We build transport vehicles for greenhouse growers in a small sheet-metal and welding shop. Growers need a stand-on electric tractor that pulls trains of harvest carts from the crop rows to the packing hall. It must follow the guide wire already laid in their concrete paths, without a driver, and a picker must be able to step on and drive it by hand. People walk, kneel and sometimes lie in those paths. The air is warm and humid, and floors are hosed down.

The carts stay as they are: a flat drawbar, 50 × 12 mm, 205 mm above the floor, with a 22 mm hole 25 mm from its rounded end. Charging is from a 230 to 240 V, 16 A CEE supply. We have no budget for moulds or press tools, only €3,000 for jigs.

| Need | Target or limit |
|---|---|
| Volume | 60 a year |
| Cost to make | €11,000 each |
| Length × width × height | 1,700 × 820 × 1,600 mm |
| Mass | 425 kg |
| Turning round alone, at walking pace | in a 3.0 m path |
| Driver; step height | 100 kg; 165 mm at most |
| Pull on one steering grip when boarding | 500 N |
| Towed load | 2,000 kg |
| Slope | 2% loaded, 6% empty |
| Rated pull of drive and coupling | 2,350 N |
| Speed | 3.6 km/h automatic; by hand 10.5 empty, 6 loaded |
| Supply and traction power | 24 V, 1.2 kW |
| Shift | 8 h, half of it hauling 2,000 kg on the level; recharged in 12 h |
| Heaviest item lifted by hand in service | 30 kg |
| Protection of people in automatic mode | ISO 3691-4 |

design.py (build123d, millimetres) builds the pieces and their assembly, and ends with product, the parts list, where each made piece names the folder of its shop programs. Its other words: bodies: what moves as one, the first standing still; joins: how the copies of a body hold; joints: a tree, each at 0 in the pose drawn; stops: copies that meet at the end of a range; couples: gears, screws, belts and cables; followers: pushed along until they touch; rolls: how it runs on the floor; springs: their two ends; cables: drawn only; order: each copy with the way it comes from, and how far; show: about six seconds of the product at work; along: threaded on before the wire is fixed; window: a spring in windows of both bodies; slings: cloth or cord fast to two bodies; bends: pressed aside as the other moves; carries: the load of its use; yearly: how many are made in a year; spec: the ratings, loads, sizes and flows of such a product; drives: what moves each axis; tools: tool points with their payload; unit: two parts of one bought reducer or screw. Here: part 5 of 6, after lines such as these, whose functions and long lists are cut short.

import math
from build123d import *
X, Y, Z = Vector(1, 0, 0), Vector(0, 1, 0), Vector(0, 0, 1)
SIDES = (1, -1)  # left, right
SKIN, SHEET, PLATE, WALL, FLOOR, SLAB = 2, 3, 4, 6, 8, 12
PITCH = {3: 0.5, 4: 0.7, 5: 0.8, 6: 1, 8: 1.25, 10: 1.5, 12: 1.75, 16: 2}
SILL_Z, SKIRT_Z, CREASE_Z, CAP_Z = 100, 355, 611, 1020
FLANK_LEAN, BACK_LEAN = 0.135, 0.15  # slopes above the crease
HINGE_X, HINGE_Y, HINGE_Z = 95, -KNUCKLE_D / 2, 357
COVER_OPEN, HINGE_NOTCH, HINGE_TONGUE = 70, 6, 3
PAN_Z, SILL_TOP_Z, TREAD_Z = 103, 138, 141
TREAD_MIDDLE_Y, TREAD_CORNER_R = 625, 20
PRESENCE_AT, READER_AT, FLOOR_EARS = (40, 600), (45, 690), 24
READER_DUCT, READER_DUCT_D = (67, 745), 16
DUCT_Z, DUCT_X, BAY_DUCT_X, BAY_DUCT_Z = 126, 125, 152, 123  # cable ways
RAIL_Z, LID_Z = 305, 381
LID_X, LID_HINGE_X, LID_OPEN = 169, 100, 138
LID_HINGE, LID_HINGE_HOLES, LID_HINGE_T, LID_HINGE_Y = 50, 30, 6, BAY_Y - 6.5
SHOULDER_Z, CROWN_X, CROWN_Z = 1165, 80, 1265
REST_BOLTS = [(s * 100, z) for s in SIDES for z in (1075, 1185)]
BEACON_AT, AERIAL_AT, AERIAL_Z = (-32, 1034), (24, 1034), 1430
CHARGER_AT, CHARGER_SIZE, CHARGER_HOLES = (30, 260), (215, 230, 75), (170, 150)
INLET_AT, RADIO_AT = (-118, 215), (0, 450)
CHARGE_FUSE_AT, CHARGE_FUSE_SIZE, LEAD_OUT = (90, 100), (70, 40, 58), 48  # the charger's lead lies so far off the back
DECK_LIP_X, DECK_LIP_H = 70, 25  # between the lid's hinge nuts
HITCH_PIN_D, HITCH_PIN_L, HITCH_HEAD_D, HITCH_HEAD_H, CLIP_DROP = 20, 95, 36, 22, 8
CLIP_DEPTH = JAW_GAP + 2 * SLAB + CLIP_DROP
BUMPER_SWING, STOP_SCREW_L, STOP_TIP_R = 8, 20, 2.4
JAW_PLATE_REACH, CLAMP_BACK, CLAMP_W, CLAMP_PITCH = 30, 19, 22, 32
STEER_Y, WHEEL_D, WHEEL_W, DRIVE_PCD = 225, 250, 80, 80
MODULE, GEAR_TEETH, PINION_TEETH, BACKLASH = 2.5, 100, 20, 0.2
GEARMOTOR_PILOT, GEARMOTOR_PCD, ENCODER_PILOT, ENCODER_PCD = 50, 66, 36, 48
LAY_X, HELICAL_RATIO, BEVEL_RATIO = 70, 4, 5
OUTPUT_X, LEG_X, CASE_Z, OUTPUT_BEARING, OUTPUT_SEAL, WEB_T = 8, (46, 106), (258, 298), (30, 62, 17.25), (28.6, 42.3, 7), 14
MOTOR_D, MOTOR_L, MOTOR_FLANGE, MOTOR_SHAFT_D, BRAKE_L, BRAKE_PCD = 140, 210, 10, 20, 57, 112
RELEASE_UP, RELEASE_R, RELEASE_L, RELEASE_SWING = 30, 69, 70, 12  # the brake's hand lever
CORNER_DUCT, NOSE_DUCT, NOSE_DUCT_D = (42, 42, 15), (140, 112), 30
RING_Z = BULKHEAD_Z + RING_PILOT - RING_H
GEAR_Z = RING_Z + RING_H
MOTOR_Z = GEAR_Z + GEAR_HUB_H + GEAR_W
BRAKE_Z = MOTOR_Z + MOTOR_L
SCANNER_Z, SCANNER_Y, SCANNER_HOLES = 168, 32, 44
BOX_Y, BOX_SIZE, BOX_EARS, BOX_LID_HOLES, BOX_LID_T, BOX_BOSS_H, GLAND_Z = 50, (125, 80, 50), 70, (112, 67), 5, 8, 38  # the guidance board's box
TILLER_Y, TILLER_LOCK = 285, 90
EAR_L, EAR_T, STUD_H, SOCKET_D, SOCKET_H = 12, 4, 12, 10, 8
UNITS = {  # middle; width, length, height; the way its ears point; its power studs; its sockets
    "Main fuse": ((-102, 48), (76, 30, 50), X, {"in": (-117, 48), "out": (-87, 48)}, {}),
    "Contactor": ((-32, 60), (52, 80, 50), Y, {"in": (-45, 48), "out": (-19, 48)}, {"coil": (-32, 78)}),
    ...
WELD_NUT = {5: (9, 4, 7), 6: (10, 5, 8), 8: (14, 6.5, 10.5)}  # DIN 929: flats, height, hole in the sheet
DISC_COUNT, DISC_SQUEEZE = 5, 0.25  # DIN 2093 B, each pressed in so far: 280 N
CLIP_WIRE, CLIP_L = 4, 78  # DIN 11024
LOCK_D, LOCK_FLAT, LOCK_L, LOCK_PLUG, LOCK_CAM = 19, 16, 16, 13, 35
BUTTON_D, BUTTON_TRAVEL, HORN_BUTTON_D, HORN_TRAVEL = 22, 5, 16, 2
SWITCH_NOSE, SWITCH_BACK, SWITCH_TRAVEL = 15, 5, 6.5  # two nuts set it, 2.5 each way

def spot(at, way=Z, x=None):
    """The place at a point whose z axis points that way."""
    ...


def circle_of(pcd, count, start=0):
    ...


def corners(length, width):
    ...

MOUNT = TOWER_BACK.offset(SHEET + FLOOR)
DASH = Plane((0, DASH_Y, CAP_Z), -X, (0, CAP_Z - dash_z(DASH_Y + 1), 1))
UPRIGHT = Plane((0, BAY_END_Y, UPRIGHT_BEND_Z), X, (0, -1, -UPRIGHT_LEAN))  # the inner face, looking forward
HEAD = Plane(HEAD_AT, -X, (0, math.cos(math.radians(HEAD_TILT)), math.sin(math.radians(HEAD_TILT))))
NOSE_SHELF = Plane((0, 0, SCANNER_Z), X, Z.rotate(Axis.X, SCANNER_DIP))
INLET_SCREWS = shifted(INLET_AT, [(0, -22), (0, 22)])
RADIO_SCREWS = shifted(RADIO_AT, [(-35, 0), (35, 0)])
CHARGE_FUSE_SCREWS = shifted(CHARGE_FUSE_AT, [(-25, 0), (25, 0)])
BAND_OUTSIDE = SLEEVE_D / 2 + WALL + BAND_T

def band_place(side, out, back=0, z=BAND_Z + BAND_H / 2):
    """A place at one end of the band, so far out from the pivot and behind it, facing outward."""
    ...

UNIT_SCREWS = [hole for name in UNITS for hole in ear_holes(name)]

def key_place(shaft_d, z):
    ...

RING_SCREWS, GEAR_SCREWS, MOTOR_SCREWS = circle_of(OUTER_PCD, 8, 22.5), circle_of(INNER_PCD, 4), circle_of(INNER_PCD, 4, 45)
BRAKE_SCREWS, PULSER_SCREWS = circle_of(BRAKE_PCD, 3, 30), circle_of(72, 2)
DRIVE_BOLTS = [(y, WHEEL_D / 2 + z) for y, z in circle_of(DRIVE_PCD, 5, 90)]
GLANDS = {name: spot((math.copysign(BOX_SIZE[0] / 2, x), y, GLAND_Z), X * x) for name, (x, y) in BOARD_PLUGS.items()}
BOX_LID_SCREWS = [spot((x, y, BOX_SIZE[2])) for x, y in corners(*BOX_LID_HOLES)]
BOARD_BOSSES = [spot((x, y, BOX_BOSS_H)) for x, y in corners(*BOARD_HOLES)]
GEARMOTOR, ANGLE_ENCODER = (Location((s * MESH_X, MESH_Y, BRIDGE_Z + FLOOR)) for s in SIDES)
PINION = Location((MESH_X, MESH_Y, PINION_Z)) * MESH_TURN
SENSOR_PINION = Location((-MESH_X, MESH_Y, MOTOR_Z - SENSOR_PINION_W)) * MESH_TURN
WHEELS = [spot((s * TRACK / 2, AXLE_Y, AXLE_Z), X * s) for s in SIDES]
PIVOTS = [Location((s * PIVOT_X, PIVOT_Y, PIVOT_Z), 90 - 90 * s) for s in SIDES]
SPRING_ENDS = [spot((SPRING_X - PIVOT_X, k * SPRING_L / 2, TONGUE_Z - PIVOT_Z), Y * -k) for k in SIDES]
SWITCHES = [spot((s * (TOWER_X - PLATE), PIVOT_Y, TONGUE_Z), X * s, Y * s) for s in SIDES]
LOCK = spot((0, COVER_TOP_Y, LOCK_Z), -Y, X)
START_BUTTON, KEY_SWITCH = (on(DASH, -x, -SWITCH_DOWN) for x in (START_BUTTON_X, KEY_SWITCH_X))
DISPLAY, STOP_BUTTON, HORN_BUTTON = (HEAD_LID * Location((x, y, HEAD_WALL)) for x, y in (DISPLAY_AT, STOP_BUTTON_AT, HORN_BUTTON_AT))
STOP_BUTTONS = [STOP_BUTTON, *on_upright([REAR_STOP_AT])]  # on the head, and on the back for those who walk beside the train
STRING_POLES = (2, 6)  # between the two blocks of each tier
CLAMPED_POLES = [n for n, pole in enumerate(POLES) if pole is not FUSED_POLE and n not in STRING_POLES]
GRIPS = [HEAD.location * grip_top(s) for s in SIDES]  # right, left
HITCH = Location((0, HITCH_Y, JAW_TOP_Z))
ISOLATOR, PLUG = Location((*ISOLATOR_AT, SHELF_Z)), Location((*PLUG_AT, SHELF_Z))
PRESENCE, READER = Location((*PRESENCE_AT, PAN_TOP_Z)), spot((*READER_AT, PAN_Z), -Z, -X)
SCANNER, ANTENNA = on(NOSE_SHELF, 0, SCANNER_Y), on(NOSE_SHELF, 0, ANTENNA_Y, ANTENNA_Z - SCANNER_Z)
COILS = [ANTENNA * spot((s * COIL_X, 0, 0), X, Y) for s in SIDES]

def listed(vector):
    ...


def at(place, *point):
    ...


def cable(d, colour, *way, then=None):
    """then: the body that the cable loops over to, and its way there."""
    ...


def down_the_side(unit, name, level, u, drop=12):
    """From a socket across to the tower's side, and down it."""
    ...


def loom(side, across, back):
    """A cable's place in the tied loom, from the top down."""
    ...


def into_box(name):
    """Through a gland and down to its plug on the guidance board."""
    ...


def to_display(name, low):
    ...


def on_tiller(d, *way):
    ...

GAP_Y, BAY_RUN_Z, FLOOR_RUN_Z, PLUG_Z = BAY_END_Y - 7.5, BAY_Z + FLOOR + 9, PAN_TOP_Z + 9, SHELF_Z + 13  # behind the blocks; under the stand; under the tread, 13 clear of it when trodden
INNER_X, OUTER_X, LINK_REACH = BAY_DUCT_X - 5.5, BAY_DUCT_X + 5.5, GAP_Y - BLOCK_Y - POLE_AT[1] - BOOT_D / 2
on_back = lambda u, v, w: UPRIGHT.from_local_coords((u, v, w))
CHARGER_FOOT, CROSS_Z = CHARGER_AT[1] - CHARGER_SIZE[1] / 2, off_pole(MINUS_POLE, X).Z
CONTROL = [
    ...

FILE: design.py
    on_tiller(3, at(HORN_BUTTON, 0, 0, -30 - SOCKET_H), at(HORN_BUTTON, 0, 0, -52), at(HORN_BUTTON, 26, 0, -52), *to_display("horn", -52)),
    cable(5, "grey", *down_the_side("Safety relay", "scanner", 86, -142), (-150, 200, 500), (-NOSE_DUCT[0], NOSE_DUCT[1], 410), (-NOSE_DUCT[0], NOSE_DUCT[1], 200), at(SCANNER, -90, 10, 25), at(SCANNER, -30 - SOCKET_H, 10, 25)),
    cable(5, "grey", *down_the_side("Safety relay", "right bumper", 68, -154), (-174, 356, 560), *loom(-1, 0, -6), at(SWITCHES[1], 0, 70, -20), at(SWITCHES[1], 0, 9 + SOCKET_H, -20)),
    cable(5, "grey", *down_the_side("Safety relay", "left bumper", 92, 152), *loom(1, 0, -5.5), at(SWITCHES[0], 0, 70, -20), at(SWITCHES[0], 0, 9 + SOCKET_H, -20)),
    *[cable(5, "grey", *into_box(f"{hand} coil")[::-1], (s * (NOSE_DUCT[0] + 6), NOSE_DUCT[1] - 4, SKIRT_Z + GLAND_Z), (s * (NOSE_DUCT[0] + 6), NOSE_DUCT[1] - 4, 130), at(coil, 44, 0, 0), at(coil, 21, 0, 0))
      for hand, s, coil in zip(("left", "right"), SIDES, COILS)],
    cable(5, "grey", *down_the_side("Inverter", "presence", 76, 156), *loom(1, 0, 0), (125, 372, DUCT_Z), (125, PRESENCE_AT[1] + 50, DUCT_Z), at(PRESENCE, 13, 50, 15), at(PRESENCE, 13, FLOOR_EARS + 2, 15)),
    cable(5, "grey", *down_the_side("Steering controller", "marker", 98, 138), *loom(1, -5.5, 0), (112, 380, 120), (112, 680, 120), (*READER_DUCT, 128), (*READER_DUCT, PAN_Z - 15),
          (READER_DUCT[0], READER_AT[1] + FLOOR_EARS + 2, PAN_Z - 15)),
    cable(6, "grey", *down_the_side("Steering controller", "radio", 86, 163, 30), (176, 386, 560), *loom(1, 5.5, 0), (139, 378, DUCT_Z), (139, 580, DUCT_Z), (OUTER_X, 820, FLOOR_RUN_Z),
          (OUTER_X, GAP_Y, BAY_RUN_Z), (OUTER_X, GAP_Y, 615), (155, 1098, 655), (155, 1098, 760), on_back(155, RADIO_AT[1], 16), on_back(45 + SOCKET_H, RADIO_AT[1], 16)),
    cable(4, "grey", on_back(-45 - SOCKET_H, RADIO_AT[1], 16), on_back(CHARGER_AT[0] - 100, RADIO_AT[1], 16), on_back(CHARGER_AT[0] - 100, CHARGER_FOOT + CHARGER_SIZE[1] + SOCKET_H, 16)),
    *[cable(4, "black", on_back(x, RADIO_AT[1] + 25 + SOCKET_H, 16), on_back(x, RADIO_AT[1] + 60, 16), (x, y, CROWN_Z - 45), (x, y, CROWN_Z - stem)) for (x, y), stem in ((BEACON_AT, 16), (AERIAL_AT, 14))]]


# ---------------------------------------------------------------- product

BLUE, ORANGE, ZINC, BLACK = "#14344f paint", "#f58210 paint", "zinc steel", "black plastic"
S235, S355, C45 = "mild steel S235", "structural steel S355", "steel C45"


def thread(d, start, end, male=False, pitch=None):
    return {"male": male, "d": d, "pitch": pitch or PITCH[d], "from": listed(start), "to": listed(end)}


def tapped(d, depth, places):
    return [thread(d, place.position, at(place, 0, 0, -depth)) for place in places]


def made(material, finish, *names):
    return {name: {"folder": name.lower().replace(" ", "_"), "material": material, "finish": finish} for name in names}


def unit(sold_as, parts):
    """The parts of one bought unit: material, finish, grams and threads of each."""
    return {name: {"bought": sold_as, "material": material, "finish": finish, "grams": grams, **({"threads": threads} if threads else {})} for name, (material, finish, grams, *threads) in parts.items()}


def weld_nuts(d, grams, *names):
    return unit(f"hexagon weld nut DIN 929 M{d}", {name: (S235, "bright steel", grams, thread(d, (0, 0, -0.8), (0, 0, WELD_NUT[d][1]))) for name in names})


def rubbers(sold_as, name, grams):
    return unit(sold_as, {name: ("rubber EPDM", "black rubber", grams)})


def standard(sold_as, *names):
    return {name: {"bought": sold_as, **({"finish": ZINC} if sold_as.startswith("ISO") else {})} for name in names}


def copies(name, *numbers):
    return [f"{name}-{n}" for n in numbers]


def all_of(name, count):
    return copies(name, *range(1, count + 1))


def one(*names):
    return [name + "-1" for name in names]


def put(names, way, travel, **words):
    return {"put": [names] if isinstance(names, str) else names, "from": listed(way), "travel": travel, **words}


def bring(names, *moves, **words):
    return {"put": [names] if isinstance(names, str) else names, "path": [listed(move) for move in moves], **words}


def group(name, first, *steps):
    return {"group": name, "steps": [{"put": [first] if isinstance(first, str) else first}, *steps]}


def panel_control(name, knob, outward, travel, n=1):
    """The body from the front of its panel, then nut and contacts from behind."""
    return [put([f"{name} body-{n}", f"{name} {knob}-{n}"], outward, 30), put(f"{name} nut-{n}", -outward, travel), put(f"{name} contacts-{n}", -outward, travel)]


def hinge(name, parent, body, place, axis, limits=None, **words):
    return {"name": name, "type": "hinge", "on": parent, "moves": body, "at": listed(place), "axis": listed(axis), **({"range": limits} if limits else {}), **words}


def slide(name, parent, place, axis, limits, **words):
    return {**hinge(name, parent, name, place, axis, limits, **words), "type": "slide"}


def welds(piece, *others):  # MAG fillets; TIG on the 2 mm covers
    return [[piece, other, "weld"] for other in others]


def glued(piece, *others):
    return [[other, piece, "glue"] for other in others]


def way_of(place):
    return place.z_axis.direction


HANDS = [(1, 1, "left"), (2, -1, "right")]  # copy number, side, name
P_CLIP = "P-clip 18 mm, band 15 wide, rubber-lined steel, M6"
TILLER_SENSOR = "hollow-shaft angle sensor 25 mm, two channels, 5 V, with spring tether"
GEARBOX = "wheel gearbox 20:1, helical 4:1 and spiral bevel 5:1, in oil, 350 N m peak"
BARREL_THREAD, RING_NUT_THREAD = thread(BUTTON_D, (0, 0, 0), (0, 0, -13), True, 1.5), thread(BUTTON_D, (0, 0, 0), (0, 0, 6), pitch=1.5)

PIECES = {  # screws in tapped holes and weld nuts go in with medium thread-locker
    **made(S235, BLUE, "Floor pan", "Keel", "Sill", "Heel plate", "Riser", "Bulkhead", "Steering stop", "Skirt", "Brow", "Nose shelf", "Chin", "Tower back", "Tab", "Bay floor", "Box side", "Hitch plate", "Ledge",
           "Wheel wall", "Wheel guard", "Upright back", "Upright cap", "Backrest plate", "Left panel", "Right panel", "Tower cap", "Hanger", "Neck foot", "Neck back", "Neck", "Head flange", "Bumper base", "Bumper housing",
           "Shelf", "Hinge rail", "Kick plate", "Hinge knuckle", "Battery guide", "Seam strip", "Tube stay", "Corner plate", "Upright side", "Guard rim", "Hanger bracket", "Battery stand", "Battery deck",
           "Corner lug", "Cable arm", "Spring fork"),
    **made(S355, BLUE, "Stub axle", "Tiller tube", "Tiller shaft"),
    **made(S235, ORANGE, "Front cover"), **made("aluminium 5052-H32", ORANGE, "Battery lid", "Tray"),
    **made(S235, "black paint", "Handlebar", "Head cheek", "Head foot"),
    **made(S235, ZINC, "Hub spacer", "Tiller spacer", "Motor saddle", "Bridge post", "Steering bridge", "Stop arm", "Bumper sleeve", "Bumper tongue", "Band plate", "Band clamp", "Battery clamp"),
    **made(S355, ZINC, "Jaw back", "Jaw ear", "Pivot tube"),
    **made(C45, ZINC, "Hub", "Hitch pin"),
    **made(C45, "blackened steel", "Ring gear", "Steering pinion", "Sensor pinion"),
    **made("phenolic laminate", "#6b4526 plastic", "Antenna bar"),
    **made("aluminium 5052-H32", "aluminium", "Tread plate", "Controller plate"),
    **made("PA12", BLACK, "Control head", "Head lid", "Antenna holder", "Friction collar"),
    **made("rubber", "black rubber", "Tray mat", "Pole shield"),
    **made("spring steel", "spring steel", "Bumper spring"),
    **made("FR4", "green", "Guidance board"),
    "Bumper band": {"folder": "bumper_band", "material": "stainless spring steel 301", "finish": "stainless steel", "flexible": True},
    **made(S235, BLUE, "Traction weight"),
    **standard("BEARING 6205", "Hub bearing inner", "Hub bearing outer"), **standard("BEARING 6005", "Tiller bearing inner", "Tiller bearing outer"),
    **standard("ISO7089 M8", "Buffer washer", "Hanger washer"), **standard("ISO7089 M6", "Collar washer"), **standard("GLAND M12", "Gland"), **standard("DIN6799 4", "E-clip"),
    **standard("ISO7040 M16", "Axle nut"), **standard("ISO7040 M8", "Pivot nut", "Lug nut"), **standard("ISO7040 M6", "Earth nut", "Friction nut"), **standard("ISO7040 M5", "Leaf nut"), **standard("ISO10511 M4", "Holder nut"),
    **standard("ISO4017 M12x25", "Hitch bolt"), **standard("ISO4017 M10x25", "Drive wheel bolt"), **standard("ISO4017 M10x16", "Wheel bolt"), **standard("ISO4017 M8x16", "Buffer bolt"),
    **standard("ISO4017 M8x25", "Hanger bolt"), **standard("ISO4017 M8x20", "Lug bolt"), **standard("ISO4762 M6x40", "Friction screw"),
    **standard("ISO4762 M8x90", "Motor screw"), **standard("ISO4762 M8x80", "Gear screw"), **standard("ISO4762 M8x60", "Bridge screw", "Pivot screw"), **standard("ISO4762 M8x30", "Ring screw"),
    **standard("ISO4762 M8x16", "Backrest screw", "Base screw"), **standard("ISO4762 M6x70", "Brake screw"), **standard("ISO4762 M6x20", "Steering motor screw"),
    **standard("ISO4762 M4x20", "Holder clamp screw"), **standard("ISO4762 M4x16", "Angle encoder screw", "Collar screw"), **standard("ISO4762 M4x12", "Scanner screw", "Box lid screw"),
    **standard("ISO4762 M4x10", "Motor encoder screw"), **standard("ISO4762 M4x8", "Tiller sensor screw"),
    **standard("ISO7380 M8x25", "Ledge screw"), **standard("ISO7380 M8x16", "Clamp screw"), **standard("ISO7380 M8x12", "Kick screw"), **standard("ISO7380 M8x10", "Tread screw"),
    **standard("ISO7380 M6x12", "Charger screw", "Cap screw", "Housing screw", "Shelf screw", "Clip screw"), **standard("ISO7380 M6x10", "Plate screw", "Panel screw", "Lanyard screw", "Band screw"),
    **standard("ISO7380 M5x12", "Head screw", "Holder screw", "Plug screw", "Box screw"), **standard("ISO7380 M5x10", "Unit screw", "Floor sensor screw", "Upright screw"), **standard("ISO7380 M4x10", "Head lid screw"),
    **standard("ISO7380 M3x6", "Board screw"), **standard("ISO10642 M5x12", "Lower leaf screw"), **standard("ISO10642 M5x16", "Upper leaf screw"), **standard("TAPPING 2.9x13", "Grip screw"),
    **standard("ISO4026 M6x20", "Bumper stop screw"), **standard("ISO4026 M5x10", "Pinion set screw", "Arm screw"), **standard("ISO4026 M4x8", "Sensor set screw"),
    **standard("ISO4026 M4x6", "Hub set screw"), **standard("INSERT M4x6", "Lid insert"),
    **weld_nuts(8, 6, "Base nut", "Ledge nut", "Clamp nut", "Bracket nut"), **weld_nuts(6, 2.3, "Cap nut", "Cheek nut", "Shelf nut", "Clip nut"), **weld_nuts(5, 1.6, "Plug nut"),
    **unit("weld stud M6 x 12, left bare for the earth", {"Earth stud": (S235, "bright steel", 2.5, thread(6, (0, 0, 1), (0, 0, 12), True))}),
    **unit("ring terminal M6, 2.5 mm2", {"Earth lug": ("copper", "tin", 2)}),
    **rubbers("rubber edge trim, 124 mm", "Heel liner", 2.5), **rubbers("rubber edge trim, 94 mm", "Bay liner", 2), **rubbers("rubber edge trim, 142 mm", "Corner liner", 4), **rubbers("rubber edge trim, 228 mm", "Shelf liner", 2.5),
    **rubbers("rubber cable grommet for a 30 mm hole", "Nose grommet", 2.5), **rubbers("rubber cable grommet for a 16 mm hole", "Floor grommet", 1), **rubbers("rubber cable grommet for a 14 mm hole", "Shaft grommet", 1),
    **rubbers("rubber cable grommet for a 10 mm hole", "Bar grommet", 0.4),
    **unit("cable tie 4.8 x 100 on a self-adhesive base", {"Signal tie": ("PA6", BLACK, 3)}), **unit("cable tie 4.8 x 200 on a self-adhesive base", {"Power tie": ("PA6", BLACK, 3.5)}),
    **unit(P_CLIP, {"Cable clip": ("steel", ZINC, 11), "Clip liner": ("rubber EPDM", "black rubber", 3)}),
    **unit("rotary shaft seal 30 x 47 x 7, type AS, nbr", {"Tiller seal": ("rubber", "black rubber", 15.8)}),
    **unit("parallel key DIN6885 A 6 x 6 x 20, steel C45", {"Key": (C45, "bright steel", 5.3)}),
    **unit("parallel key DIN6885 A 8 x 7 x 20, steel C45", {"Arm key": (C45, "bright steel", 8)}),
    "Disc spring": {"bought": "disc spring DIN 2093 B, 12.5 x 6.2 x 0.5, 293 N", "material": "spring steel 51CrV4", "finish": "phosphated, dark grey", "grams": 0.36, "flexible": True},
    **unit("clevis pin 5 x 52 with a groove for an E-clip, zinc plated", {"Hinge pin": ("steel", ZINC, 9)}),
    **unit("heavy washer DIN 7349 17 x 40 x 6, zinc plated", {"Axle washer": ("steel", ZINC, 48)}),
    **unit("shaft circlip DIN 471 25 x 1.2, groove 23.9 x 1.3", {"Circlip": ("spring steel", "blackened steel", 1.8)}),
    "R-clip": {"bought": "R-clip 4 mm, for 16 to 20 mm pin, DIN11024, zinc-plated", "material": "spring steel", "finish": ZINC, "grams": 18, "flexible": True},
    **unit("large or penny washer ISO7093 M8, 24 x 2, zinc steel", {"Pivot washer": ("steel", ZINC, 6.2)}),
    **unit("flanged plain bush 14 x 16 x 12, flange 22, plastic", {"Pivot bush": ("filled pa6 with solid lubricant", "dark grey plastic", 1)}),
    **unit("brass board pillar M3 x 10, male and female", {"Standoff": ("brass", "brass", 2.2, thread(3, (0, 0, 0), (0, 0, -6), True), thread(3, (0, 0, 10), (0, 0, 4)))}),
    **unit("hex lock nut M12x1, 15 across flats, 2.5 high", {name: ("brass", "nickel", 1.9, thread(12, (0, 0, 0), (0, 0, 2.5), pitch=1)) for name in ("Switch nut", "Aerial nut")}),
    **unit("rubber buffer mount 30 x 30 M8, two tapped holes", {"Buffer rubber": ("rubber, 55 shore a", "black rubber", 21), "Buffer plate": (ZINC, ZINC, 14, thread(8, (0, 0, 0), (0, 0, 8)))}),
    **unit("snap-in hub dust cap 52 mm", {"Dust cap": ("PP", "dark grey plastic", 7)}),
    **unit("solid rubber wheel 14 x 4.5-8 on a steel rim, 4 holes on 100", {"Rear tyre": ("rubber", "black rubber", 6800), "Rear rim": ("steel", "#c4c7c9 paint", 3000)}),
    **unit("drive wheel 250 x 80 with grooved rubber tyre, 5 holes on 80", {"Drive tyre": ("rubber", "black rubber", 1250), "Drive wheel centre": ("cast iron", "dark grey paint", 6500)}),
    **unit("four-point ball slewing ring bearing 160 x 280 x 30, sealed", {"Slewing outer ring": ("bearing steel", "bright steel", 4900), "Slewing inner ring": ("bearing steel", "bright steel", 4200)}),
    **unit(GEARBOX, {"Gearbox case": ("cast iron", "dark grey paint", 13500, *tapped(8, RING_Z - CASE_Z[1], [spot((x, y, RING_Z)) for x, y in GEAR_SCREWS + MOTOR_SCREWS])),
                     "Input pinion": ("hardened steel", "bright steel", 500), "Lay shaft": ("hardened steel", "bright steel", 1950),
                     "Output shaft": ("hardened steel", "bright steel", 2800, *tapped(10, 12, [spot((OUTPUT_X, y, z), -X) for y, z in DRIVE_BOLTS])),
                     "Output bearing": ("bearing steel", "bright steel", 230), "Output seal": ("rubber NBR", "black rubber", 18)}),  # 30206 taper roller bearings
    **unit("AC induction traction motor for 24 V, 1.2 kW, 5 N m rated, 15.5 N m peak, with winding temperature sensor", {
        "Motor stator": ("aluminium, electrical steel and copper", "aluminium", 9500, *tapped(6, 16, [spot((x, y, BRAKE_Z)) for x, y in BRAKE_SCREWS])), "Motor rotor": ("steel and aluminium", "bright steel", 5000)}),
    **unit("spring-applied brake 24 V 25 W, 7 N m spring set, with self-returning hand release", {  # 1,120 N at the tyre, which still rolls and steers
        "Brake body": ("steel", ZINC, 3200, *tapped(4, 10, [spot((x, y, BRAKE_Z + BRAKE_L)) for x, y in PULSER_SCREWS])), "Brake disc": ("steel with friction linings", "dark grey", 300), "Brake lever": ("steel", ZINC, 130)}),
    **unit("magnetic quadrature encoder 12 V, 64 pulses", {"Motor encoder": ("PA6", BLACK, 90), "Encoder magnet": ("steel and ferrite", "dark grey", 45)}),
    **unit("planetary gear motor 24 V 200 W, 50:1, 25 N m at 50 rpm, 45 N m peak, with encoder", {
        "Steering motor": ("steel and copper", "black paint", 4300, *tapped(6, 14, [spot((x, y, 0), -Z) for x, y in circle_of(GEARMOTOR_PCD, 4)])), "Steering motor shaft": ("steel", "bright steel", 145)}),
    **unit("multi-turn absolute encoder 58 mm, 24 V, CAN, 10 mm shaft with flat", {
        "Angle encoder": ("aluminium", "aluminium", 300, *tapped(4, 10, [spot((x, y, 0), -Z) for x, y in circle_of(ENCODER_PCD, 3, 45)])), "Angle encoder shaft": ("stainless steel", "bright steel", 30)}),
    **unit(TILLER_SENSOR, {"Tiller sensor": ("PA6", BLACK, 60), "Tiller sensor hub": ("aluminium", "aluminium", 30, thread(4, (0, -18.5, -15), (0, -12.5, -15)))}),
    "Sensor tether": {"bought": TILLER_SENSOR, "material": "stainless spring steel 301", "finish": "stainless steel", "grams": 2, "flexible": True},
    **unit("insulated battery pole clamp with 160 A fuse", {"Pole fuse": ("copper and PA6", "red plastic", 110)}), **unit("insulated battery pole clamp", {"Pole clamp": ("brass and PVC", BLACK, 55)}),
    **unit("insulated battery pole clamp with covered 100 A strip fuse", {"String fuse": ("copper and PA6", "red plastic", 95)}),
    **unit("fuse holder with 30 A fuse", {"Steering fuse": ("PA6 and copper", BLACK, 45)}),
    **unit("wall fuse box with 30 A fuse", {"Charge fuse": ("ABS and copper", "#8a7448 plastic", 110, *tapped(5, 10, [spot((u - CHARGE_FUSE_AT[0], 0, 0), -Z) for u, _ in CHARGE_FUSE_SCREWS]))}),
    **unit("electronic horn 24 V 1 A, 100 dB", {"Horn": ("PA6 and steel", BLACK, 220)}),
    **unit("fuse holder with 125 A fuse", {"Main fuse": ("PA6 and copper", BLACK, 200)}), **unit("fuse holder with 6.3 A fuse", {"Control fuse": ("PA6", BLACK, 35)}),
    **unit("main contactor 24 V, 150 A, with coil diode", {"Contactor": ("PA6 and copper", BLACK, 450)}),
    **unit("AC traction inverter 24 V, 200 A to the motor, 120 A from the battery, with safe torque off, motor temperature input, separately fed brake output, horn output and CAN", {"Inverter": ("aluminium", "dark grey plastic", 1500)}),
    **unit("steering servo controller 24 V, 30 A, two feedback channels, lock and rate limited by road speed, safe torque off, CAN", {"Steering controller": ("aluminium", "dark grey plastic", 380)}),
    **unit("two-channel safety relay 24 V, with monitored reset, muting, and instant and delayed outputs", {"Safety relay": ("PA6", "yellow plastic", 250)}), **unit("DC converter 24 V to 12 V, 2 A", {"Converter": ("aluminium", "aluminium", 140)}),
    **unit("safety laser scanner 24 V 4 W, type 3, PL d, with switchable warning and stop fields and two safe outputs", {"Scanner": ("zinc and PC", BLACK, 300, *tapped(4, 8, [spot((s * SCANNER_HOLES / 2, 0, 0), -Z) for s in SIDES])), "Scanner cap": ("PC", "#1f8fd6 plastic", 20)}),
    **unit("potted pick-up coil 10 mH on a ferrite tube", {"Coil": ("copper and ferrite in resin", BLACK, 45)}),
    **unit("die-cast box 125 x 80 x 55, IP66, with gasket and mounting lugs, tapped for three glands", {
        "Guidance box": ("aluminium", "grey paint", 320, *tapped(3, BOX_BOSS_H - 1.2, BOARD_BOSSES), *tapped(4, 12, BOX_LID_SCREWS), *[thread(12, place.position, at(place, 0, 0, -PLATE), pitch=1.5) for place in GLANDS.values()]),
        "Guidance lid": ("aluminium", "grey paint", 125)}),
    **unit("inductive proximity sensor 24 V, 0 to 8 mm, teach-in", {"Presence sensor": ("PBT", BLACK, 70)}), **unit("floor marker reader 24 V, CAN", {"Marker reader": ("PBT", BLACK, 150)}),
    **unit("roller plunger limit switch M12, 24 V, 5 N, 2 NC with direct opening, IP67", {"Bumper switch": ("zinc", "dark grey plastic", 70, thread(12, (0, 0, -SWITCH_BACK), (0, 0, SWITCH_NOSE), True, 1)), "Switch plunger": ("stainless steel", "bright steel", 6)}),
    **unit("emergency stop switch 22 mm, latching mushroom, 2 NC", {"Stop button body": ("PA6", "yellow plastic", 14, BARREL_THREAD), "Stop button head": ("PA6", "red plastic", 14),
                                                                           "Stop button nut": ("PA6", "grey plastic", 4, RING_NUT_THREAD), "Stop button contacts": ("PA6", "grey plastic", 28)}),
    **unit("push button 22 mm, 24 V, 1 NO", {"Start button body": ("PA6", BLACK, 12, BARREL_THREAD), "Start button cap": ("PA6", "green plastic", 3),
                                            "Start button nut": ("PA6", "grey plastic", 4, RING_NUT_THREAD), "Start button contacts": ("PA6", "grey plastic", 20)}),
    **unit("panel push button 16 mm, 24 V, 1 NO, IP65", {"Horn button body": ("PA6", BLACK, 9, thread(HORN_BUTTON_D, (0, 0, 0), (0, 0, -14), True, 1)), "Horn button cap": ("PA6", BLACK, 1),
                                                        "Horn button nut": ("brass", "nickel", 2.5, thread(HORN_BUTTON_D, (0, 0, 0), (0, 0, 3), pitch=1))}),
    **unit("key switch 22 mm, 24 V 10 A: off, hand, automatic", {"Key switch body": ("PA6", BLACK, 12, BARREL_THREAD), "Key switch barrel": ("zinc", "chrome", 24),
                                                                "Key switch nut": ("PA6", "grey plastic", 4, RING_NUT_THREAD), "Key switch contacts": ("PA6", "grey plastic", 20)}),
    **unit("thumb-wheel throttle 5 V, self-centring", {"Throttle base": ("PA6", BLACK, 40), "Throttle wheel": ("PA6", "#f59a10 plastic", 30)}),
    **unit("end cap for 30 mm tube", {"Grip cap": ("PA6", "#d9cdb8 plastic", 10)}),
    **unit("battery and speed display 52 mm, 24 V, with throttle and button inputs, CAN", {"Display": ("PC", BLACK, 90, thread(52, (0, 0, 0), (0, 0, -20), True, 1.5)), "Display nut": ("PA6", BLACK, 8, thread(52, (0, 0, 0), (0, 0, 8), pitch=1.5))}),
    **unit("quarter-turn cam lock 19 mm, cam 35, with key", {"Lock barrel": ("zinc die-cast", "chrome", 18, thread(LOCK_D, (0, 0, 0), (0, 0, -LOCK_L), True, 1)), "Lock plug": ("zinc die-cast", ZINC, 22),
                                                            "Lock nut": (ZINC, ZINC, 3, thread(LOCK_D, (0, 0, 0), (0, 0, 3), pitch=1))}),
    **unit("self-adhesive rubber bumper, 16 mm", {"Cover buffer": ("rubber", "black rubber", 2)}),
    **unit("polyester cord lanyard with two eyes", {"Lanyard": ("cord", "black", 8)}),
    **unit("torque hinge 50 x 50, 2.5 N m, for M5", {"Lower leaf": ("zinc die-cast", "black paint", 71), "Upper leaf": ("zinc die-cast", "black paint", 49)}),
    **unit("sealed AGM deep-cycle battery 12 V, 90 Ah, BCI group 24, with carrying strap", {"Battery": ("lead and ABS", "dark grey plastic", 26000)}),
    **unit("self-adhesive sponge rubber 120 x 80 x 50", {"Battery pad": ("foam EPDM", "black rubber", 72)}),
    **unit("two-pole battery plug and socket 175 A", {"Battery plug": ("PC and copper", "#1f8fd6 plastic", 300)}),
    **unit("battery isolator switch 24 V, 250 A", {"Isolator": ("PA6 and copper", BLACK, 260), "Isolator key": ("PA6", "#d0142c plastic", 35)}),
    **unit("battery charger 240 V in, 24 V 20 A out, earthed, both sides fused, CAN", {
        "Charger": ("aluminium", "#b9b6ae paint", 3200, *tapped(6, 12, [spot((u, v, 0), -Z) for u, v in corners(*CHARGER_HOLES)]))}),
    **unit("CEE wall inlet 230 V 16 A, with cap", {"Mains inlet": ("PA6", "#1f8fd6 plastic", 170, *tapped(5, 10, [spot((0, v - INLET_AT[1], 0), -Z) for _, v in INLET_SCREWS])), "Inlet lid": ("PA6", "white plastic", 15)}),
    **unit("radio modem 24 V, CAN, with lamp output", {"Radio": ("aluminium", "aluminium", 170, *tapped(5, 10, [spot((u - RADIO_AT[0], 0, 0), -Z) for u, _ in RADIO_SCREWS]))}),
    **unit("amber LED beacon 24 V 3 W", {"Beacon base": ("PC", BLACK, 70, thread(BUTTON_D, (0, 0, 0), (0, 0, -16), True, 1.5)), "Beacon lens": ("PC", "#f08a00 plastic", 25), "Beacon cap": ("PC", BLACK, 20),
                                        "Beacon nut": ("PA6", BLACK, 4, RING_NUT_THREAD)}),
    **unit("rod aerial, M12 stud", {"Aerial": ("glass fibre", "#59616b plastic", 80, thread(12, (0, 0, 0), (0, 0, -14), True, 1))}),
    **unit("moulded seat backrest, vinyl over foam on a steel pan", {"Backrest": ("vinyl, polyurethane and steel", BLACK, 3200, *tapped(8, 20, [spot((x, 0, z), Y) for x, z in REST_BOLTS]))})}

BODIES = {
    "frame": one("Floor pan"),
    "drive unit": one("Slewing inner ring", "Ring gear", "Gearbox case", "Output seal", "Motor stator", "Brake body", "Motor encoder", "Motor saddle", "Cable clip", "Clip liner", "Clip nut", "Clip screw")
    + all_of("Output bearing", 2) + all_of("Gear screw", 4) + all_of("Motor screw", 4) + all_of("Brake screw", 3) + all_of("Motor encoder screw", 2),
    "drive wheel": one("Output shaft", "Drive wheel centre", "Drive tyre") + all_of("Drive wheel bolt", 5),
    "lay shaft": one("Lay shaft"),
    "rotor": one("Motor rotor", "Input pinion", "Brake disc", "Encoder magnet") + copies("Key", 1, 2),
    "steering pinion": one("Steering pinion", "Steering motor shaft", "Pinion set screw") + ["Key-3"],
    "sensor pinion": one("Sensor pinion", "Angle encoder shaft", "Sensor set screw"),
    **{f"{hand} wheel": [f"{name}-{n}" for name in ("Hub", "Rear rim", "Rear tyre", "Dust cap")] + copies("Hub bearing outer", 2 * n - 1, 2 * n) + copies("Wheel bolt", *range(4 * n - 3, 4 * n + 1)) for n, _, hand in HANDS},
    "tiller": one("Tiller shaft", "Neck foot", "Neck back", "Neck", "Head flange", "Control head", "Head lid", "Display", "Display nut", "Throttle base", "Grip cap", "Circlip", "Stop arm", "Arm screw", "Tiller sensor hub", "Hub set screw",
                  "Tiller spacer", "Arm key", "Head foot", "Handlebar", "Bar grommet", "Stop button body", "Stop button nut", "Stop button contacts", "Horn button body", "Horn button nut")
    + all_of("Shaft grommet", 2) + all_of("Tiller bearing inner", 2) + all_of("Head cheek", 2) + all_of("Head screw", 3) + all_of("Lid insert", 4) + all_of("Head lid screw", 4) + all_of("Grip screw", 2),
    "throttle": one("Throttle wheel"),
    "front cover": one("Front cover", "Lock barrel", "Lock nut") + copies("Hinge knuckle", 2, 5) + ["Tab-4", "Lanyard screw-2"],
    "lock": one("Lock plug"),
    "battery lid": one("Battery lid", "Tray", "Tray mat") + all_of("Upper leaf", 2) + all_of("Upper leaf screw", 4) + all_of("Leaf nut", 4),
    **{f"{hand} bumper": [f"{name}-{n}" for name in ("Bumper sleeve", "Bumper tongue", "Band plate", "Band clamp")] + copies("Pivot bush", 2 * n - 1, 2 * n) + copies("Band screw", 3 * n - 2, 3 * n - 1, 3 * n) for n, _, hand in HANDS},
    **{f"{hand} plunger": copies("Switch plunger", n) for n, _, hand in HANDS},
    "hitch pin": one("Hitch pin"), "clip": one("R-clip"), "key": one("Key switch barrel"), "isolator": one("Isolator key"), "brake release": one("Brake lever"),
    "stop button": ["Stop button head-1"], "rear stop button": ["Stop button head-2"], "start button": one("Start button cap"), "horn button": one("Horn button cap")}

JOINS = [
    *welds("Floor pan-1", "Keel-1", "Sill-1", "Sill-2", "Heel plate-1", "Riser-1"), *welds("Heel plate-1", "Keel-1", "Sill-1", "Sill-2", "Bulkhead-1", "Tower back-1"),
    *welds("Riser-1", "Keel-1", "Sill-1", "Sill-2", "Bay floor-1"), *welds("Bulkhead-1", "Skirt-1", "Steering stop-1", "Steering stop-2", *all_of("Traction weight", 2), *copies("Tab", 1, 2, 3)),
    *welds("Skirt-1", "Brow-1", "Nose shelf-1", "Chin-1"), *welds("Brow-1", "Bulkhead-1", *copies("Hinge knuckle", 1, 3, 4, 6)),

    *[join for n in (1, 2) for join in welds(f"Box side-{n}", "Bay floor-1", "Riser-1", "Hitch plate-1", f"Ledge-{n}", f"Stub axle-{n}", f"Upright side-{n}")
      + welds(f"Upright side-{n}", "Upright back-1", "Upright cap-1", "Backrest plate-1") + welds(f"Corner plate-{n}", "Skirt-1", "Heel plate-1", "Bulkhead-1", "Tower back-1", f"Corner lug-{n}")
      + welds(f"Hanger bracket-{n}", "Tower back-1", f"Bracket nut-{n}") + welds(f"Head cheek-{n}", "Head foot-1", "Handlebar-1") + welds(f"Wheel guard-{n}", f"Guard rim-{n}")
      + welds(f"Wheel wall-{n}", "Riser-1", f"Sill-{n}", f"Ledge-{n}", "Hitch plate-1", f"Stub axle-{n}", f"Wheel guard-{n}") + welds(f"Bumper sleeve-{n}", f"Bumper tongue-{n}", f"Band plate-{n}")],
    *welds("Hitch plate-1", "Bay floor-1", "Upright back-1"), *welds("Upright cap-1", "Upright back-1", "Backrest plate-1"), *welds("Jaw back-1", "Jaw ear-1", "Jaw ear-2"),
    *welds("Front cover-1", "Hinge knuckle-2", "Hinge knuckle-5", "Tab-4"), *welds("Battery lid-1", "Tray-1"), *welds("Tower cap-1", "Tiller tube-1", "Hanger-1"), *welds("Tube stay-1", "Tiller tube-1", "Hanger-1"),
    *welds("Neck foot-1", "Tiller shaft-1", "Neck back-1", "Neck-1"), *welds("Neck-1", "Neck back-1", "Head flange-1"),
    *welds("Hitch plate-1", "Battery guide-1"), *welds("Upright back-1", *copies("Battery guide", 2, 3)), *welds("Hinge rail-1", "Battery deck-1"),
    *welds("Skirt-1", *all_of("Base nut", 4)), *welds("Tower back-1", *all_of("Cap nut", 4), *all_of("Seam strip", 4), "Cable arm-1"), *welds("Upright back-1", "Earth stud-1"),
    *welds("Motor saddle-1", "Clip nut-1"), *welds("Cable arm-1", "Clip nut-2"),
    *welds("Shelf-1", *all_of("Shelf nut", 2), *all_of("Plug nut", 4)), *welds("Battery clamp-1", *all_of("Clamp nut", 2)),
    *[join for n, _, hand in HANDS for join in welds(f"Ledge-{n}", f"Ledge nut-{n}") + welds(f"{hand.title()} panel-1", f"Seam strip-{4 + n}")
      + welds(f"Bumper base-{n}", *copies("Cheek nut", *range(4 * n - 3, 4 * n + 1)), *copies("Spring fork", 2 * n - 1, 2 * n))],
    *glued("Heel plate-1", *all_of("Heel liner", 2)), *glued("Riser-1", *all_of("Bay liner", 2)), *glued("Bulkhead-1", *all_of("Corner liner", 2), *all_of("Nose grommet", 2)), *glued("Floor pan-1", "Floor grommet-1"),
    *glued("Shelf-1", *all_of("Shelf liner", 2)), *glued("Tiller shaft-1", *all_of("Shaft grommet", 2)), *glued("Tower back-1", *all_of("Signal tie", 2), *all_of("Power tie", 2)),
    ["Tiller seal-1", "Tiller tube-1", "press"], ["Bar grommet-1", "Handlebar-1", "press"], *glued("Battery deck-1", "Battery pad-1", "Pole shield-1"),
    ["Battery stand-1", "Bay floor-1", "rests"], *[[f"Battery-{n}", tier, "rests"] for n, tier in enumerate(one("Battery stand", "Battery stand", "Battery deck", "Battery deck"), 1)],
    ["Pole fuse-1", "Battery-3", "clamp"], *[[f"{name}-{k}", f"Battery-{n // 2 + 1}", "clamp"] for name, poles in (("Pole clamp", CLAMPED_POLES), ("String fuse", STRING_POLES)) for k, n in enumerate(poles, 1)],
    *[[f"Hub bearing outer-{k}", f"Hub-{(k + 1) // 2}", "press"] for k in range(1, 5)], *[[f"Pivot bush-{k}", f"Bumper sleeve-{(k + 1) // 2}", "press"] for k in range(1, 5)],
    *[join for n in (1, 2) for join in ([f"Dust cap-{n}", f"Hub-{n}", "snap"], [f"Tiller bearing outer-{n}", "Tiller tube-1", "press"],
                                        [f"Antenna holder-{n}", "Antenna bar-1", "clamp"], [f"Coil-{n}", "Antenna bar-1", "glue"], [f"E-clip-{n}", f"Hinge pin-{n}", "snap"])],
    *[[insert, "Control head-1", "press"] for insert in all_of("Lid insert", 4)],  # knurled, and melted in
    ["Circlip-1", "Tiller shaft-1", "snap"], ["Encoder magnet-1", "Motor rotor-1", "glue"], *glued("Tray-1", "Tray mat-1"), *glued("Tower cap-1", *all_of("Cover buffer", 2))]

JOINTS = [
    hinge("steering", "frame", "drive unit", (0, STEER_Y, GEAR_Z), Z, [-90, 90]),
    hinge("traction", "drive unit", "drive wheel", (0, STEER_Y, WHEEL_D / 2), X),
    hinge("lay shaft", "drive unit", "lay shaft", (LAY_X, STEER_Y, CASE_Z[0]), Z),
    hinge("rotor", "drive unit", "rotor", (0, STEER_Y, MOTOR_Z), Z),
    hinge("steering pinion", "frame", "steering pinion", GEARMOTOR.position, Z),
    hinge("sensor pinion", "frame", "sensor pinion", ANGLE_ENCODER.position, Z),
    *[hinge(f"{hand} wheel", "frame", f"{hand} wheel", WHEELS[n - 1].position, X) for n, _, hand in HANDS],
    hinge("tiller", "frame", "tiller", (0, TILLER_Y, CAP_Z), Z, [-TILLER_LOCK, TILLER_LOCK], holds_by=one("Friction collar", "Tiller shaft")),
    hinge("throttle", "tiller", "throttle", GRIPS[0].position, way_of(GRIPS[0]), [-40, 40], holds_by="hand"),  # its own spring centres it
    hinge("front cover", "frame", "front cover", (0, HINGE_Y, HINGE_Z), X, [0, COVER_OPEN], after={"lock": 90}, holds_by="hand"),
    hinge("lock", "front cover", "lock", LOCK.position, Y, [0, 90], holds_by=one("Lock plug", "Lock barrel")),
    hinge("battery lid", "frame", "battery lid", (0, LID_HINGE_Y, LID_Z), X, [0, LID_OPEN], holds_by=one("Upper leaf", "Lower leaf")),  # 5 N m against its 3.3: it stays at any angle
    *[hinge(f"{hand} bumper", "frame", f"{hand} bumper", PIVOTS[n - 1].position, Z, [-BUMPER_SWING, BUMPER_SWING]) for n, _, hand in HANDS],
    *[slide(f"{hand} plunger", "frame", SWITCHES[n - 1].position, X * s, [-SWITCH_TRAVEL, 0]) for n, s, hand in HANDS],
    slide("hitch pin", "frame", HITCH.position, Z, [0, HITCH_PIN_L], comes_out=True, after={"clip": CLIP_L}, holds_by="hand"),
    slide("clip", "hitch pin", at(HITCH, 0, 0, -CLIP_DEPTH), -X, [0, CLIP_L], comes_out=True),
    *[slide(name, parent, place.position, -way_of(place), [0, BUTTON_TRAVEL], holds_by=[f"Stop button head-{n}", f"Stop button body-{n}"])
      for n, (name, parent, place) in enumerate(zip(("stop button", "rear stop button"), ("tiller", "frame"), STOP_BUTTONS), 1)],
    slide("start button", "frame", START_BUTTON.position, -DASH.z_dir, [0, BUTTON_TRAVEL], holds_by="hand"),  # its own spring returns it
    slide("horn button", "tiller", HORN_BUTTON.position, -HEAD.z_dir, [0, HORN_TRAVEL], holds_by="hand"),  # its own spring returns it
    hinge("brake release", "drive unit", "brake release", (0, STEER_Y, BRAKE_Z + RELEASE_UP), -Y, [0, RELEASE_SWING], holds_by="hand"),  # the brake's own springs return it
    hinge("key", "frame", "key", KEY_SWITCH.position, DASH.z_dir, [0, 90], holds_by=one("Key switch barrel", "Key switch body")),
    hinge("isolator", "frame", "isolator", ISOLATOR.position, Z, [0, 90], holds_by=one("Isolator key", "Isolator"))]

CHASSIS_STEPS = [
    {"put": one("Floor pan")}, put("Keel-1", Z, 40), *[put(f"Sill-{n}", X * s, 80) for n, s, _ in HANDS], put("Heel plate-1", -Y, 30), put("Riser-1", Y, 30), put("Bulkhead-1", -Y, 30),
    put(all_of("Steering stop", 2), -Z, 300), group("skirt", "Skirt-1", put(copies("Base nut", 1, 2), -X, 20), put(copies("Base nut", 3, 4), X, 20)), put("@skirt", -Y, 420),
    *[put(f"{name}-{n}", X * s, 30) for name in ("Corner plate", "Corner lug") for n, s, _ in HANDS], *[bring(f"Traction weight-{n}", X * -s * 10, -Z * 300) for n, s, _ in HANDS],
    put("Nose shelf-1", -Z, 90), put("Brow-1", Z, 130), put("Chin-1", -Y, 80), put(copies("Tab", 1, 2, 3), Z, 50), put("Tower back-1", Z, 50),
    put(copies("Hinge knuckle", 1, 3, 4, 6), -Y, 40), put("Bay floor-1", Y, 30), *[put(f"Box side-{n}", X * s, 60) for n, s, _ in HANDS],
    group("stern", "Hitch plate-1", put("Battery guide-1", -Y, 30)), put("@stern", Y, 50),
    *[step for n, s, hand in HANDS for step in (group(f"{hand} ledge", f"Ledge-{n}", put(f"Ledge nut-{n}", Y, 20)), put(f"@{hand} ledge", X * s, 160))],
    *[put(f"{name}-{n}", X * s, 160) for name in ("Upright side", "Stub axle", "Wheel wall", "Wheel guard", "Guard rim") for n, s, _ in HANDS],
    group("back", "Upright back-1", put(copies("Battery guide", 2, 3), -Y, 30)), put("@back", Y, 100), put("Backrest plate-1", -Y, 200), put("Upright cap-1", Z, 120), put("Earth stud-1", UPRIGHT.z_dir, 30),
    *[step for n, _, hand in HANDS for step in (group(f"{hand} bracket", f"Hanger bracket-{n}", put(f"Bracket nut-{n}", Y, 20)), put(f"@{hand} bracket", -Y, 70))],
    group("cable arm", "Cable arm-1", put("Clip nut-2", Y, 20)), put("@cable arm", -Y, 70),
    *[step for n, s, _ in HANDS for step in (put(copies("Seam strip", n, n + 2), X * -s, 30), put(copies("Cap nut", 2 * n - 1, 2 * n), (-s, 0, -FLANK_LEAN), 20))],
    put(all_of("Heel liner", 2) + all_of("Bay liner", 2), -Y, 20), put(all_of("Corner liner", 2) + all_of("Nose grommet", 2) + ["Floor grommet-1"], Z, 20), put(all_of("Signal tie", 2) + all_of("Power tie", 2), -Y, 30)]

AXLE_STEPS = [step for n, s, hand in HANDS for step in (
    group(f"{hand} hub", f"Hub-{n}", put(copies("Hub bearing inner", 2 * n - 1) + copies("Hub bearing outer", 2 * n - 1), X * -s, 30), put(f"Hub spacer-{n}", X * s, 60),
          put(copies("Hub bearing inner", 2 * n) + copies("Hub bearing outer", 2 * n), X * s, 40)),
    put(f"@{hand} hub", X * s, 110), put(f"Axle washer-{n}", X * s, 60), put(f"Axle nut-{n}", X * s, 60), put(f"Dust cap-{n}", X * s, 60),
    put([f"Rear rim-{n}", f"Rear tyre-{n}"], X * s, 120), put(copies("Wheel bolt", *range(4 * n - 3, 4 * n + 1)), X * s, 80))] + [
    group("jaw", "Jaw back-1", put(all_of("Jaw ear", 2), Y, 30)), put("@jaw", Y, 30), put(all_of("Hitch bolt", 4), Y, 90), put("Hitch pin-1", Z, 100), put("R-clip-1", -X, 60)]

NOSE_STEPS = [
    bring(one("Scanner", "Scanner cap"), NOSE_SHELF.y_dir * 180, -Z * 300), put(all_of("Scanner screw", 2), -NOSE_SHELF.z_dir, 130),
    group("antenna", "Antenna bar-1", *[put(f"{name}-{n}", X * s, 80) for name in ("Antenna holder", "Coil") for n, s, _ in HANDS],
          put(all_of("Holder clamp screw", 2), -NOSE_SHELF.y_dir, 30), put(all_of("Holder nut", 2), NOSE_SHELF.y_dir, 20)),
    put("@antenna", -NOSE_SHELF.z_dir, 130), put(all_of("Holder screw", 4), -NOSE_SHELF.z_dir, 150),
    *[step for n, s, hand in HANDS for step in (
        group(f"{hand} base", f"Bumper base-{n}", put(copies("Cheek nut", 4 * n - 3, 4 * n - 1), Y * -s, 20), put(copies("Cheek nut", 4 * n - 2, 4 * n), Y * s, 20), put(copies("Spring fork", 2 * n - 1, 2 * n), Z, 90)),
        put(f"@{hand} base", X * s, 40), put(copies("Base screw", 2 * n - 1, 2 * n), X * s, 120),
        group(f"{hand} switch", [f"Bumper switch-{n}", f"Switch plunger-{n}"], put(f"Switch nut-{n + 2}", X * s, 40)), bring(f"@{hand} switch", X * -s * 40, -Z * 140), put(f"Switch nut-{n}", X * s, 110))]]

DRIVE_STEPS = [
    put(one("Slewing outer ring", "Slewing inner ring"), -Z, 330), put(all_of("Ring screw", 8), -Z, 330),
    group("gearbox", one("Gearbox case", "Input pinion", "Lay shaft", "Output shaft", "Output seal") + all_of("Output bearing", 2), put(one("Drive wheel centre", "Drive tyre"), -X, 200), put(all_of("Drive wheel bolt", 5), -X, 70)),
    put("@gearbox", -Z, 360), bring("Ring gear-1", Z * 60, -Y * 400), put(all_of("Gear screw", 4), Z, 660),
    group("bridge", "Steering bridge-1", put(one("Steering motor", "Steering motor shaft"), Z, 60), put("Key-3", way_of(PINION * key_place(0, 0)), 60),
          put("Steering pinion-1", -Z, 50), put("Pinion set screw-1", way_of(PINION * spot((0, 0, 0), Y)), 20), put(all_of("Steering motor screw", 4), -Z, 60),
          put(one("Angle encoder", "Angle encoder shaft"), Z, 50), put(all_of("Angle encoder screw", 3), -Z, 60), put("Sensor pinion-1", -Z, 50), put("Sensor set screw-1", way_of(SENSOR_PINION * spot((0, 0, 0), Y)), 20)),
    bring(all_of("Bridge post", 4), Z * 60, -Y * 420), bring("@bridge", Z * 45, -Y * 420), bring(all_of("Bridge screw", 4), Z * 100, -Y * 20, Z * 10),
    group("saddle", "Motor saddle-1", put("Clip nut-1", Y, 20)),
    group("motor", one("Motor stator", "Motor rotor"), put(copies("Key", 1, 2), X, 90), put(one("Brake body", "Brake disc", "Brake lever"), Z, 90), put("Brake screw-3", Z, 90),
          put(one("Motor encoder", "Encoder magnet"), Z, 40), put(all_of("Motor encoder screw", 2), Z, 40), put("@saddle", Z, 40), put(copies("Brake screw", 1, 2), Z, 170)),
    group("controls", "Controller plate-1", put(one(*UNITS), MOUNT.z_dir, 30), put(all_of("Unit screw", len(UNIT_SCREWS)), MOUNT.z_dir, 80)),
    group("guidance", "Guidance box-1", put(all_of("Standoff", 4), Z, 60), put("Guidance board-1", Z, 50), put(all_of("Board screw", 4), Z, 50),
          *[put(f"Gland-{n}", way_of(place), 20) for n, place in enumerate(GLANDS.values(), 1)], put("Guidance lid-1", Z, 20), put(all_of("Box lid screw", 4), Z, 30)),
    put("@guidance", Z, 60), put(all_of("Box screw", 2), Z, 70),
    bring("@controls", MOUNT.z_dir * 5, MOUNT.y_dir * 420), put(all_of("Plate screw", 4), -MOUNT.z_dir, 40), put("@motor", Z, 700), put(all_of("Motor screw", 4), Z, 660),
    *[step for n in (1, 2) for step in (put([f"Cable clip-{n}", f"Clip liner-{n}"], -Y, 40), put(f"Clip screw-{n}", -Y, 40))]]

TOWER_STEPS = [
    put(all_of("Hanger washer", 2), -Y, 30), put(all_of("Hanger bolt", 2), -Y, 40),
    *[step for n, s, hand in HANDS for step in (group(f"{hand} side", f"{hand.title()} panel-1", put(f"Seam strip-{4 + n}", X * -s, 20)), bring(f"@{hand} side", -Y * 22, X * s * 90), put(f"Panel screw-{n}", X * s, 30))],
    group("cover", "Front cover-1", put(copies("Hinge knuckle", 2, 5), -Y, 30), put("Tab-4", Y, 340), put("Lock barrel-1", -Y, 40), put("Lock nut-1", Y, 120), put("Lock plug-1", Y, 120)),
    put("@cover", -Y, 360), *[step for n, s, _ in HANDS for step in (put(f"Hinge pin-{n}", X * s, 100), put(f"E-clip-{n}", -Z * s, 20))],
    {"put": one("Lanyard"), "in_place": "tied"},  # it is screwed on with the cover open
    bring("Lanyard screw-1", -X * 15, Z * 330, Y * 150, X * 60, Z * 400), bring("Lanyard screw-2", -X * 15, Y * 240, Z * 130, X * 60, Z * 400),
    group("column", "Tiller shaft-1", put("Neck foot-1", Z, 20), put("Neck back-1", Y, 20), put("Neck-1", -Y, 90), put("Head flange-1", HEAD.z_dir, 40),
          bring("Shaft grommet-1", Z * 103, HEAD.z_dir * 60), put("Shaft grommet-2", -Z, 20)),
    group("head lid", "Head lid-1", put("Display-1", HEAD.z_dir, 50), put("Display nut-1", -HEAD.z_dir, 50), *panel_control("Stop button", "head", HEAD.z_dir, 60),
          put(one("Horn button body", "Horn button cap"), HEAD.z_dir, 50), put("Horn button nut-1", -HEAD.z_dir, 50)),
    group("handlebar", "Head foot-1", put(all_of("Head cheek", 2), HEAD.z_dir, 20), put("Handlebar-1", -HEAD.y_dir, 30), put("Bar grommet-1", HEAD.y_dir, 150)),
    group("case", "Control head-1", put(all_of("Lid insert", 4), HEAD.z_dir, 20)),
    group("head", "@handlebar", put("@case", -HEAD.z_dir, 150), put(one("Throttle base", "Throttle wheel"), HEAD.y_dir, 40), put("Grip cap-1", HEAD.y_dir, 40),
          put(all_of("Grip screw", 2), HEAD.z_dir, 30), put("@head lid", HEAD.z_dir, 60), put(all_of("Head lid screw", 4), HEAD.z_dir, 30)),
    group("collar", "Friction collar-1", put("Collar washer-1", X, 20), put("Collar washer-2", -X, 20), *[put(disc, X, 20) for disc in all_of("Disc spring", DISC_COUNT)],
          put("Friction screw-1", X, 50), put("Friction nut-1", -X, 20)),
    group("cap", "Tower cap-1", put("Hanger-1", -Z, 180), put("Tiller tube-1", Z, 110), put("Tube stay-1", -Z, 130), put(one("Tiller bearing inner", "Tiller bearing outer"), Z, 40), put("Tiller seal-1", Z, 20),
          put("@column", Z, 190), put("Tiller spacer-1", -Z, 160), put(["Tiller bearing inner-2", "Tiller bearing outer-2"], -Z, 100),  # each bearing is pressed in by its outer ring alone
          put("Circlip-1", -Z, 90), put("Arm key-1", X, 30), put("Stop arm-1", -Z, 80), put("Arm screw-1", X, 30), put("@collar", -Z, 60), put(all_of("Collar screw", 2), -Y, 90),
          put(one("Tiller sensor", "Sensor tether", "Tiller sensor hub"), -Z, 50), put(all_of("Tiller sensor screw", 2), -Y, 90), put("Hub set screw-1", -Y, 40),
          *panel_control("Start button", "cap", DASH.z_dir, 40), *panel_control("Key switch", "barrel", DASH.z_dir, 40),
          put(all_of("Cover buffer", 2), -Y, 20), put("@head", HEAD.z_dir, 60), put(all_of("Head screw", 3), -HEAD.z_dir, 90)),
    put("@cap", Z, 200), *[put(copies("Cap screw", 2 * n - 1, 2 * n), (s, 0, FLANK_LEAN), 60) for n, s, _ in HANDS]]

BUMPER_STEPS = [step for n, s, hand in HANDS for step in (
    group(f"{hand} lever", f"Bumper sleeve-{n}", put(f"Bumper tongue-{n}", X * -s, 30), put(f"Band plate-{n}", way_of(band_place(s, 0)), 30), put(f"Pivot bush-{2 * n - 1}", Z, 40), put(f"Pivot bush-{2 * n}", -Z, 60),
          put(f"Bumper spring-{n}", Z, 30)),
    put(f"@{hand} lever", X * s, 80), put(f"Pivot tube-{n}", Z, 90), put(f"Pivot washer-{n}", Z, 50), put(f"Pivot screw-{n}", Z, 110), put(f"Pivot nut-{n}", -Z, 40),
    put(f"Bumper stop screw-{2 * n - 1}", Y * s, 50), put(f"Bumper stop screw-{2 * n}", Y * -s, 50))] + [
    put("Bumper band-1", -Z, 200), *[step for n, s, _ in HANDS for step in (
        put(f"Band clamp-{n}", way_of(band_place(s, 0)), 90), put(copies("Band screw", 3 * n - 2, 3 * n - 1, 3 * n), way_of(band_place(s, 0)), 90), put(f"Bumper housing-{n}", Z, 110),
        put(f"Housing screw-{2 * n - 1}", Y * s, 30), put(f"Housing screw-{2 * n}", Y * -s, 30))], put(all_of("Lug bolt", 2), Z, 30), put(all_of("Lug nut", 2), -Z, 20)]

REAR_STEPS = [
    put("Presence sensor-1", Z, 60), put(copies("Floor sensor screw", 1, 2), Z, 60), put("Marker reader-1", -Z, 60), put(copies("Floor sensor screw", 3, 4), -Z, 60),
    *[put([f"Buffer rubber-{n}"] + copies("Buffer plate", 2 * n - 1, 2 * n), Z, 50) for n in range(1, 5)], put(all_of("Buffer washer", 4), -Z, 50), put(all_of("Buffer bolt", 4), -Z, 60),
    bring("Tread plate-1", Z * 260, X * 560), put(all_of("Tread screw", 4), Z, 30),
    bring("Battery stand-1", Z * 115, -Y * 310, X * 560), *[bring(f"Battery-{n}", Z * 61, -Y * 300, X * s * 460) for n, s, _ in HANDS], bring(copies("Pole clamp", 1, 2, 3) + ["String fuse-1"], Z * 25, -Y * 320),
    group("deck", "Hinge rail-1", put("Battery deck-1", Y, 20), put(one("Pole shield", "Battery pad"), -Z, 40)), bring("@deck", -Y * 10, Z * 40, -Y * 300, X * 560),  # it is carried in high, clear of the link
    bring("Kick plate-1", -Y * 20, Z * 240, X * 560), put(all_of("Ledge screw", 2) + all_of("Kick screw", 3), -Y, 40),
    *[bring(f"Battery-{n + 2}", Z * (DECK_LIP_H + 5), -Y * 300, X * s * 460) for n, s, _ in HANDS], bring(copies("Pole clamp", 4, 5) + ["String fuse-2", "Pole fuse-1"], Z * 25, -Y * 320),  # every pole is covered before the steel clamp goes in
    group("clamp", "Battery clamp-1", put(all_of("Clamp nut", 2), -Y, 30)), bring("@clamp", Z * 22, -Y * 320), put(all_of("Clamp screw", 2), Y, 40),
    *[bring(name, UPRIGHT.z_dir * 30, -Y * 320) for name in one("Earth lug", "Earth nut")],
    bring("Radio-1", UPRIGHT.z_dir * 5, -Z * 300, -Y * 320), bring("Charger-1", UPRIGHT.z_dir * 5, -Z * 120, -Y * 320), put(all_of("Charger screw", 4), -UPRIGHT.z_dir, 60),
    put(one("Mains inlet", "Inlet lid"), -Y, 320), put("Charge fuse-1", -Y, 320), put(all_of("Upright screw", 6), -UPRIGHT.z_dir, 60),
    group("shelf", "Shelf-1", put(all_of("Shelf nut", 2), UPRIGHT.z_dir, 30), put(all_of("Plug nut", 4), -Z, 20), put(all_of("Shelf liner", 2), Z, 20),
          put("Battery plug-1", Z, 60), put(one("Isolator", "Isolator key"), Z, 60), put(all_of("Plug screw", 4), Z, 130)),
    put("@shelf", -Y, 320), put(all_of("Shelf screw", 2), -UPRIGHT.z_dir, 60),
    put(one("Beacon base", "Beacon lens", "Beacon cap"), Z, 40), put("Aerial-1", Z, 40), bring(one("Beacon nut", "Aerial nut"), -Z * 70, -Y * 120),
    *panel_control("Stop button", "head", -UPRIGHT.z_dir, 130, 2), put("Backrest-1", -Y, 160), put(all_of("Backrest screw", 4), Y, 200),
    group("lid", "Battery lid-1", put("Tray-1", Z, 60), put("Tray mat-1", Z, 100), *[put([f"Lower leaf-{n}", f"Upper leaf-{n}"], -Y, 30) for n in (1, 2)], put(all_of("Upper leaf screw", 4), -Y, 30), put(all_of("Leaf nut", 4), Y, 200)),
    bring("@lid", -Y * 200, X * 540), put(all_of("Lower leaf screw", 4), -Y, 40)]

product = {
    "name": "Stand-on greenhouse harvest tractor, wire guided", "yearly": 60,
    "pieces": PIECES, "bodies": BODIES, "joins": JOINS, "joints": JOINTS,
    "stops": [*[{"joint": "tiller", "at": s * TILLER_LOCK, "between": one("Stop arm", "Hanger")} for s in SIDES],
              {"joint": "battery lid", "at": 0, "between": one("Battery lid", "Shelf")}, {"joint": "battery lid", "at": LID_OPEN, "between": one("Tray", "Tread plate")},
              {"joint": "front cover", "at": 0, "between": one("Front cover", "Cover buffer")},
              *[{"joint": f"{hand} bumper", "at": k * BUMPER_SWING, "between": [f"Bumper tongue-{n}", f"Bumper stop screw-{2 * n - (k < 0)}"]} for n, _, hand in HANDS for k in SIDES]],
    "couples": [{"follows": "lay shaft", "drive": "traction", "ratio": -BEVEL_RATIO, "between": one("Lay shaft", "Output shaft"), "unit": True},
                {"follows": "rotor", "drive": "lay shaft", "ratio": -HELICAL_RATIO, "between": one("Input pinion", "Lay shaft"), "unit": True},
                *[{"follows": name.lower(), "drive": "steering", "ratio": -GEAR_TEETH / PINION_TEETH, "between": one(name, "Ring gear")} for name in ("Steering pinion", "Sensor pinion")]],
    "followers": [{"joint": f"{hand} plunger", "between": [f"Switch plunger-{n}", f"Bumper tongue-{n}"], "toward": 1} for n, _, hand in HANDS],
    "springs": [*[{"copy": f"Bumper spring-{n}", "from": [f"{hand} bumper", listed((PIVOTS[n - 1] * SPRING_ENDS[0]).position)], "to": ["frame", listed((PIVOTS[n - 1] * SPRING_ENDS[1]).position)], "window": True}
                  for n, _, hand in HANDS],
                {"copy": "Bumper band-1", "from": ["left bumper", listed(band_place(1, BAND_OUTSIDE, CLAMP_BACK).position)], "to": ["right bumper", listed(band_place(-1, BAND_OUTSIDE, CLAMP_BACK).position)]}],
    "bends": [one("R-clip", "Hitch pin")], "slings": [["Lanyard-1", "frame", "front cover"]],
    "rolls": {"along": [0, -1, 0], "wheels": [["traction", "Drive tyre-1"], ["left wheel", "Rear tyre-1"], ["right wheel", "Rear tyre-2"]], "driven_by": "traction"},
    # Traction keeps its rated torque to 5.4 km/h; above that the field is weakened, and 49 N m are left at 10.5 km/h. The peak is for starting, below 2.5 km/h.
    # The steering controller limits the wheel's lock and rate by the actual speed, which it takes from the motor encoder over CAN; if that signal fails it calls a stop. Between these points they run straight:
    #     km/h              up to 3.6   4.5    6    8   10.5
    #     lock, degrees            90    40   20   11      6
    #     degrees a second         60    45   30   20     12
    # A tiller that is turned further makes the inverter slow down, and the wheel follows only as the speed falls. The hardest swerve, alone or with 2 t in tow, then gives 0.2 g; with a driver it tips at 0.31.
    # It tows 2,000 kg at most, and with carts runs 6 km/h by hand and, where a floor marker allows it, 3.6 in automatic mode.
    "drives": [{"joint": "traction", "by": one("Motor stator", "Motor rotor"), "rated": 95, "peak": 294, "speed": 1338, "brake": True},
               {"joint": "steering", "by": one("Steering motor", "Steering motor shaft"), "rated": 115, "peak": 200, "speed": 60}],
    "tools": [{"on": "Tread plate-1", "at": [0, TREAD_MIDDLE_Y, TREAD_Z + PLATE], "payload_kg": 100}],
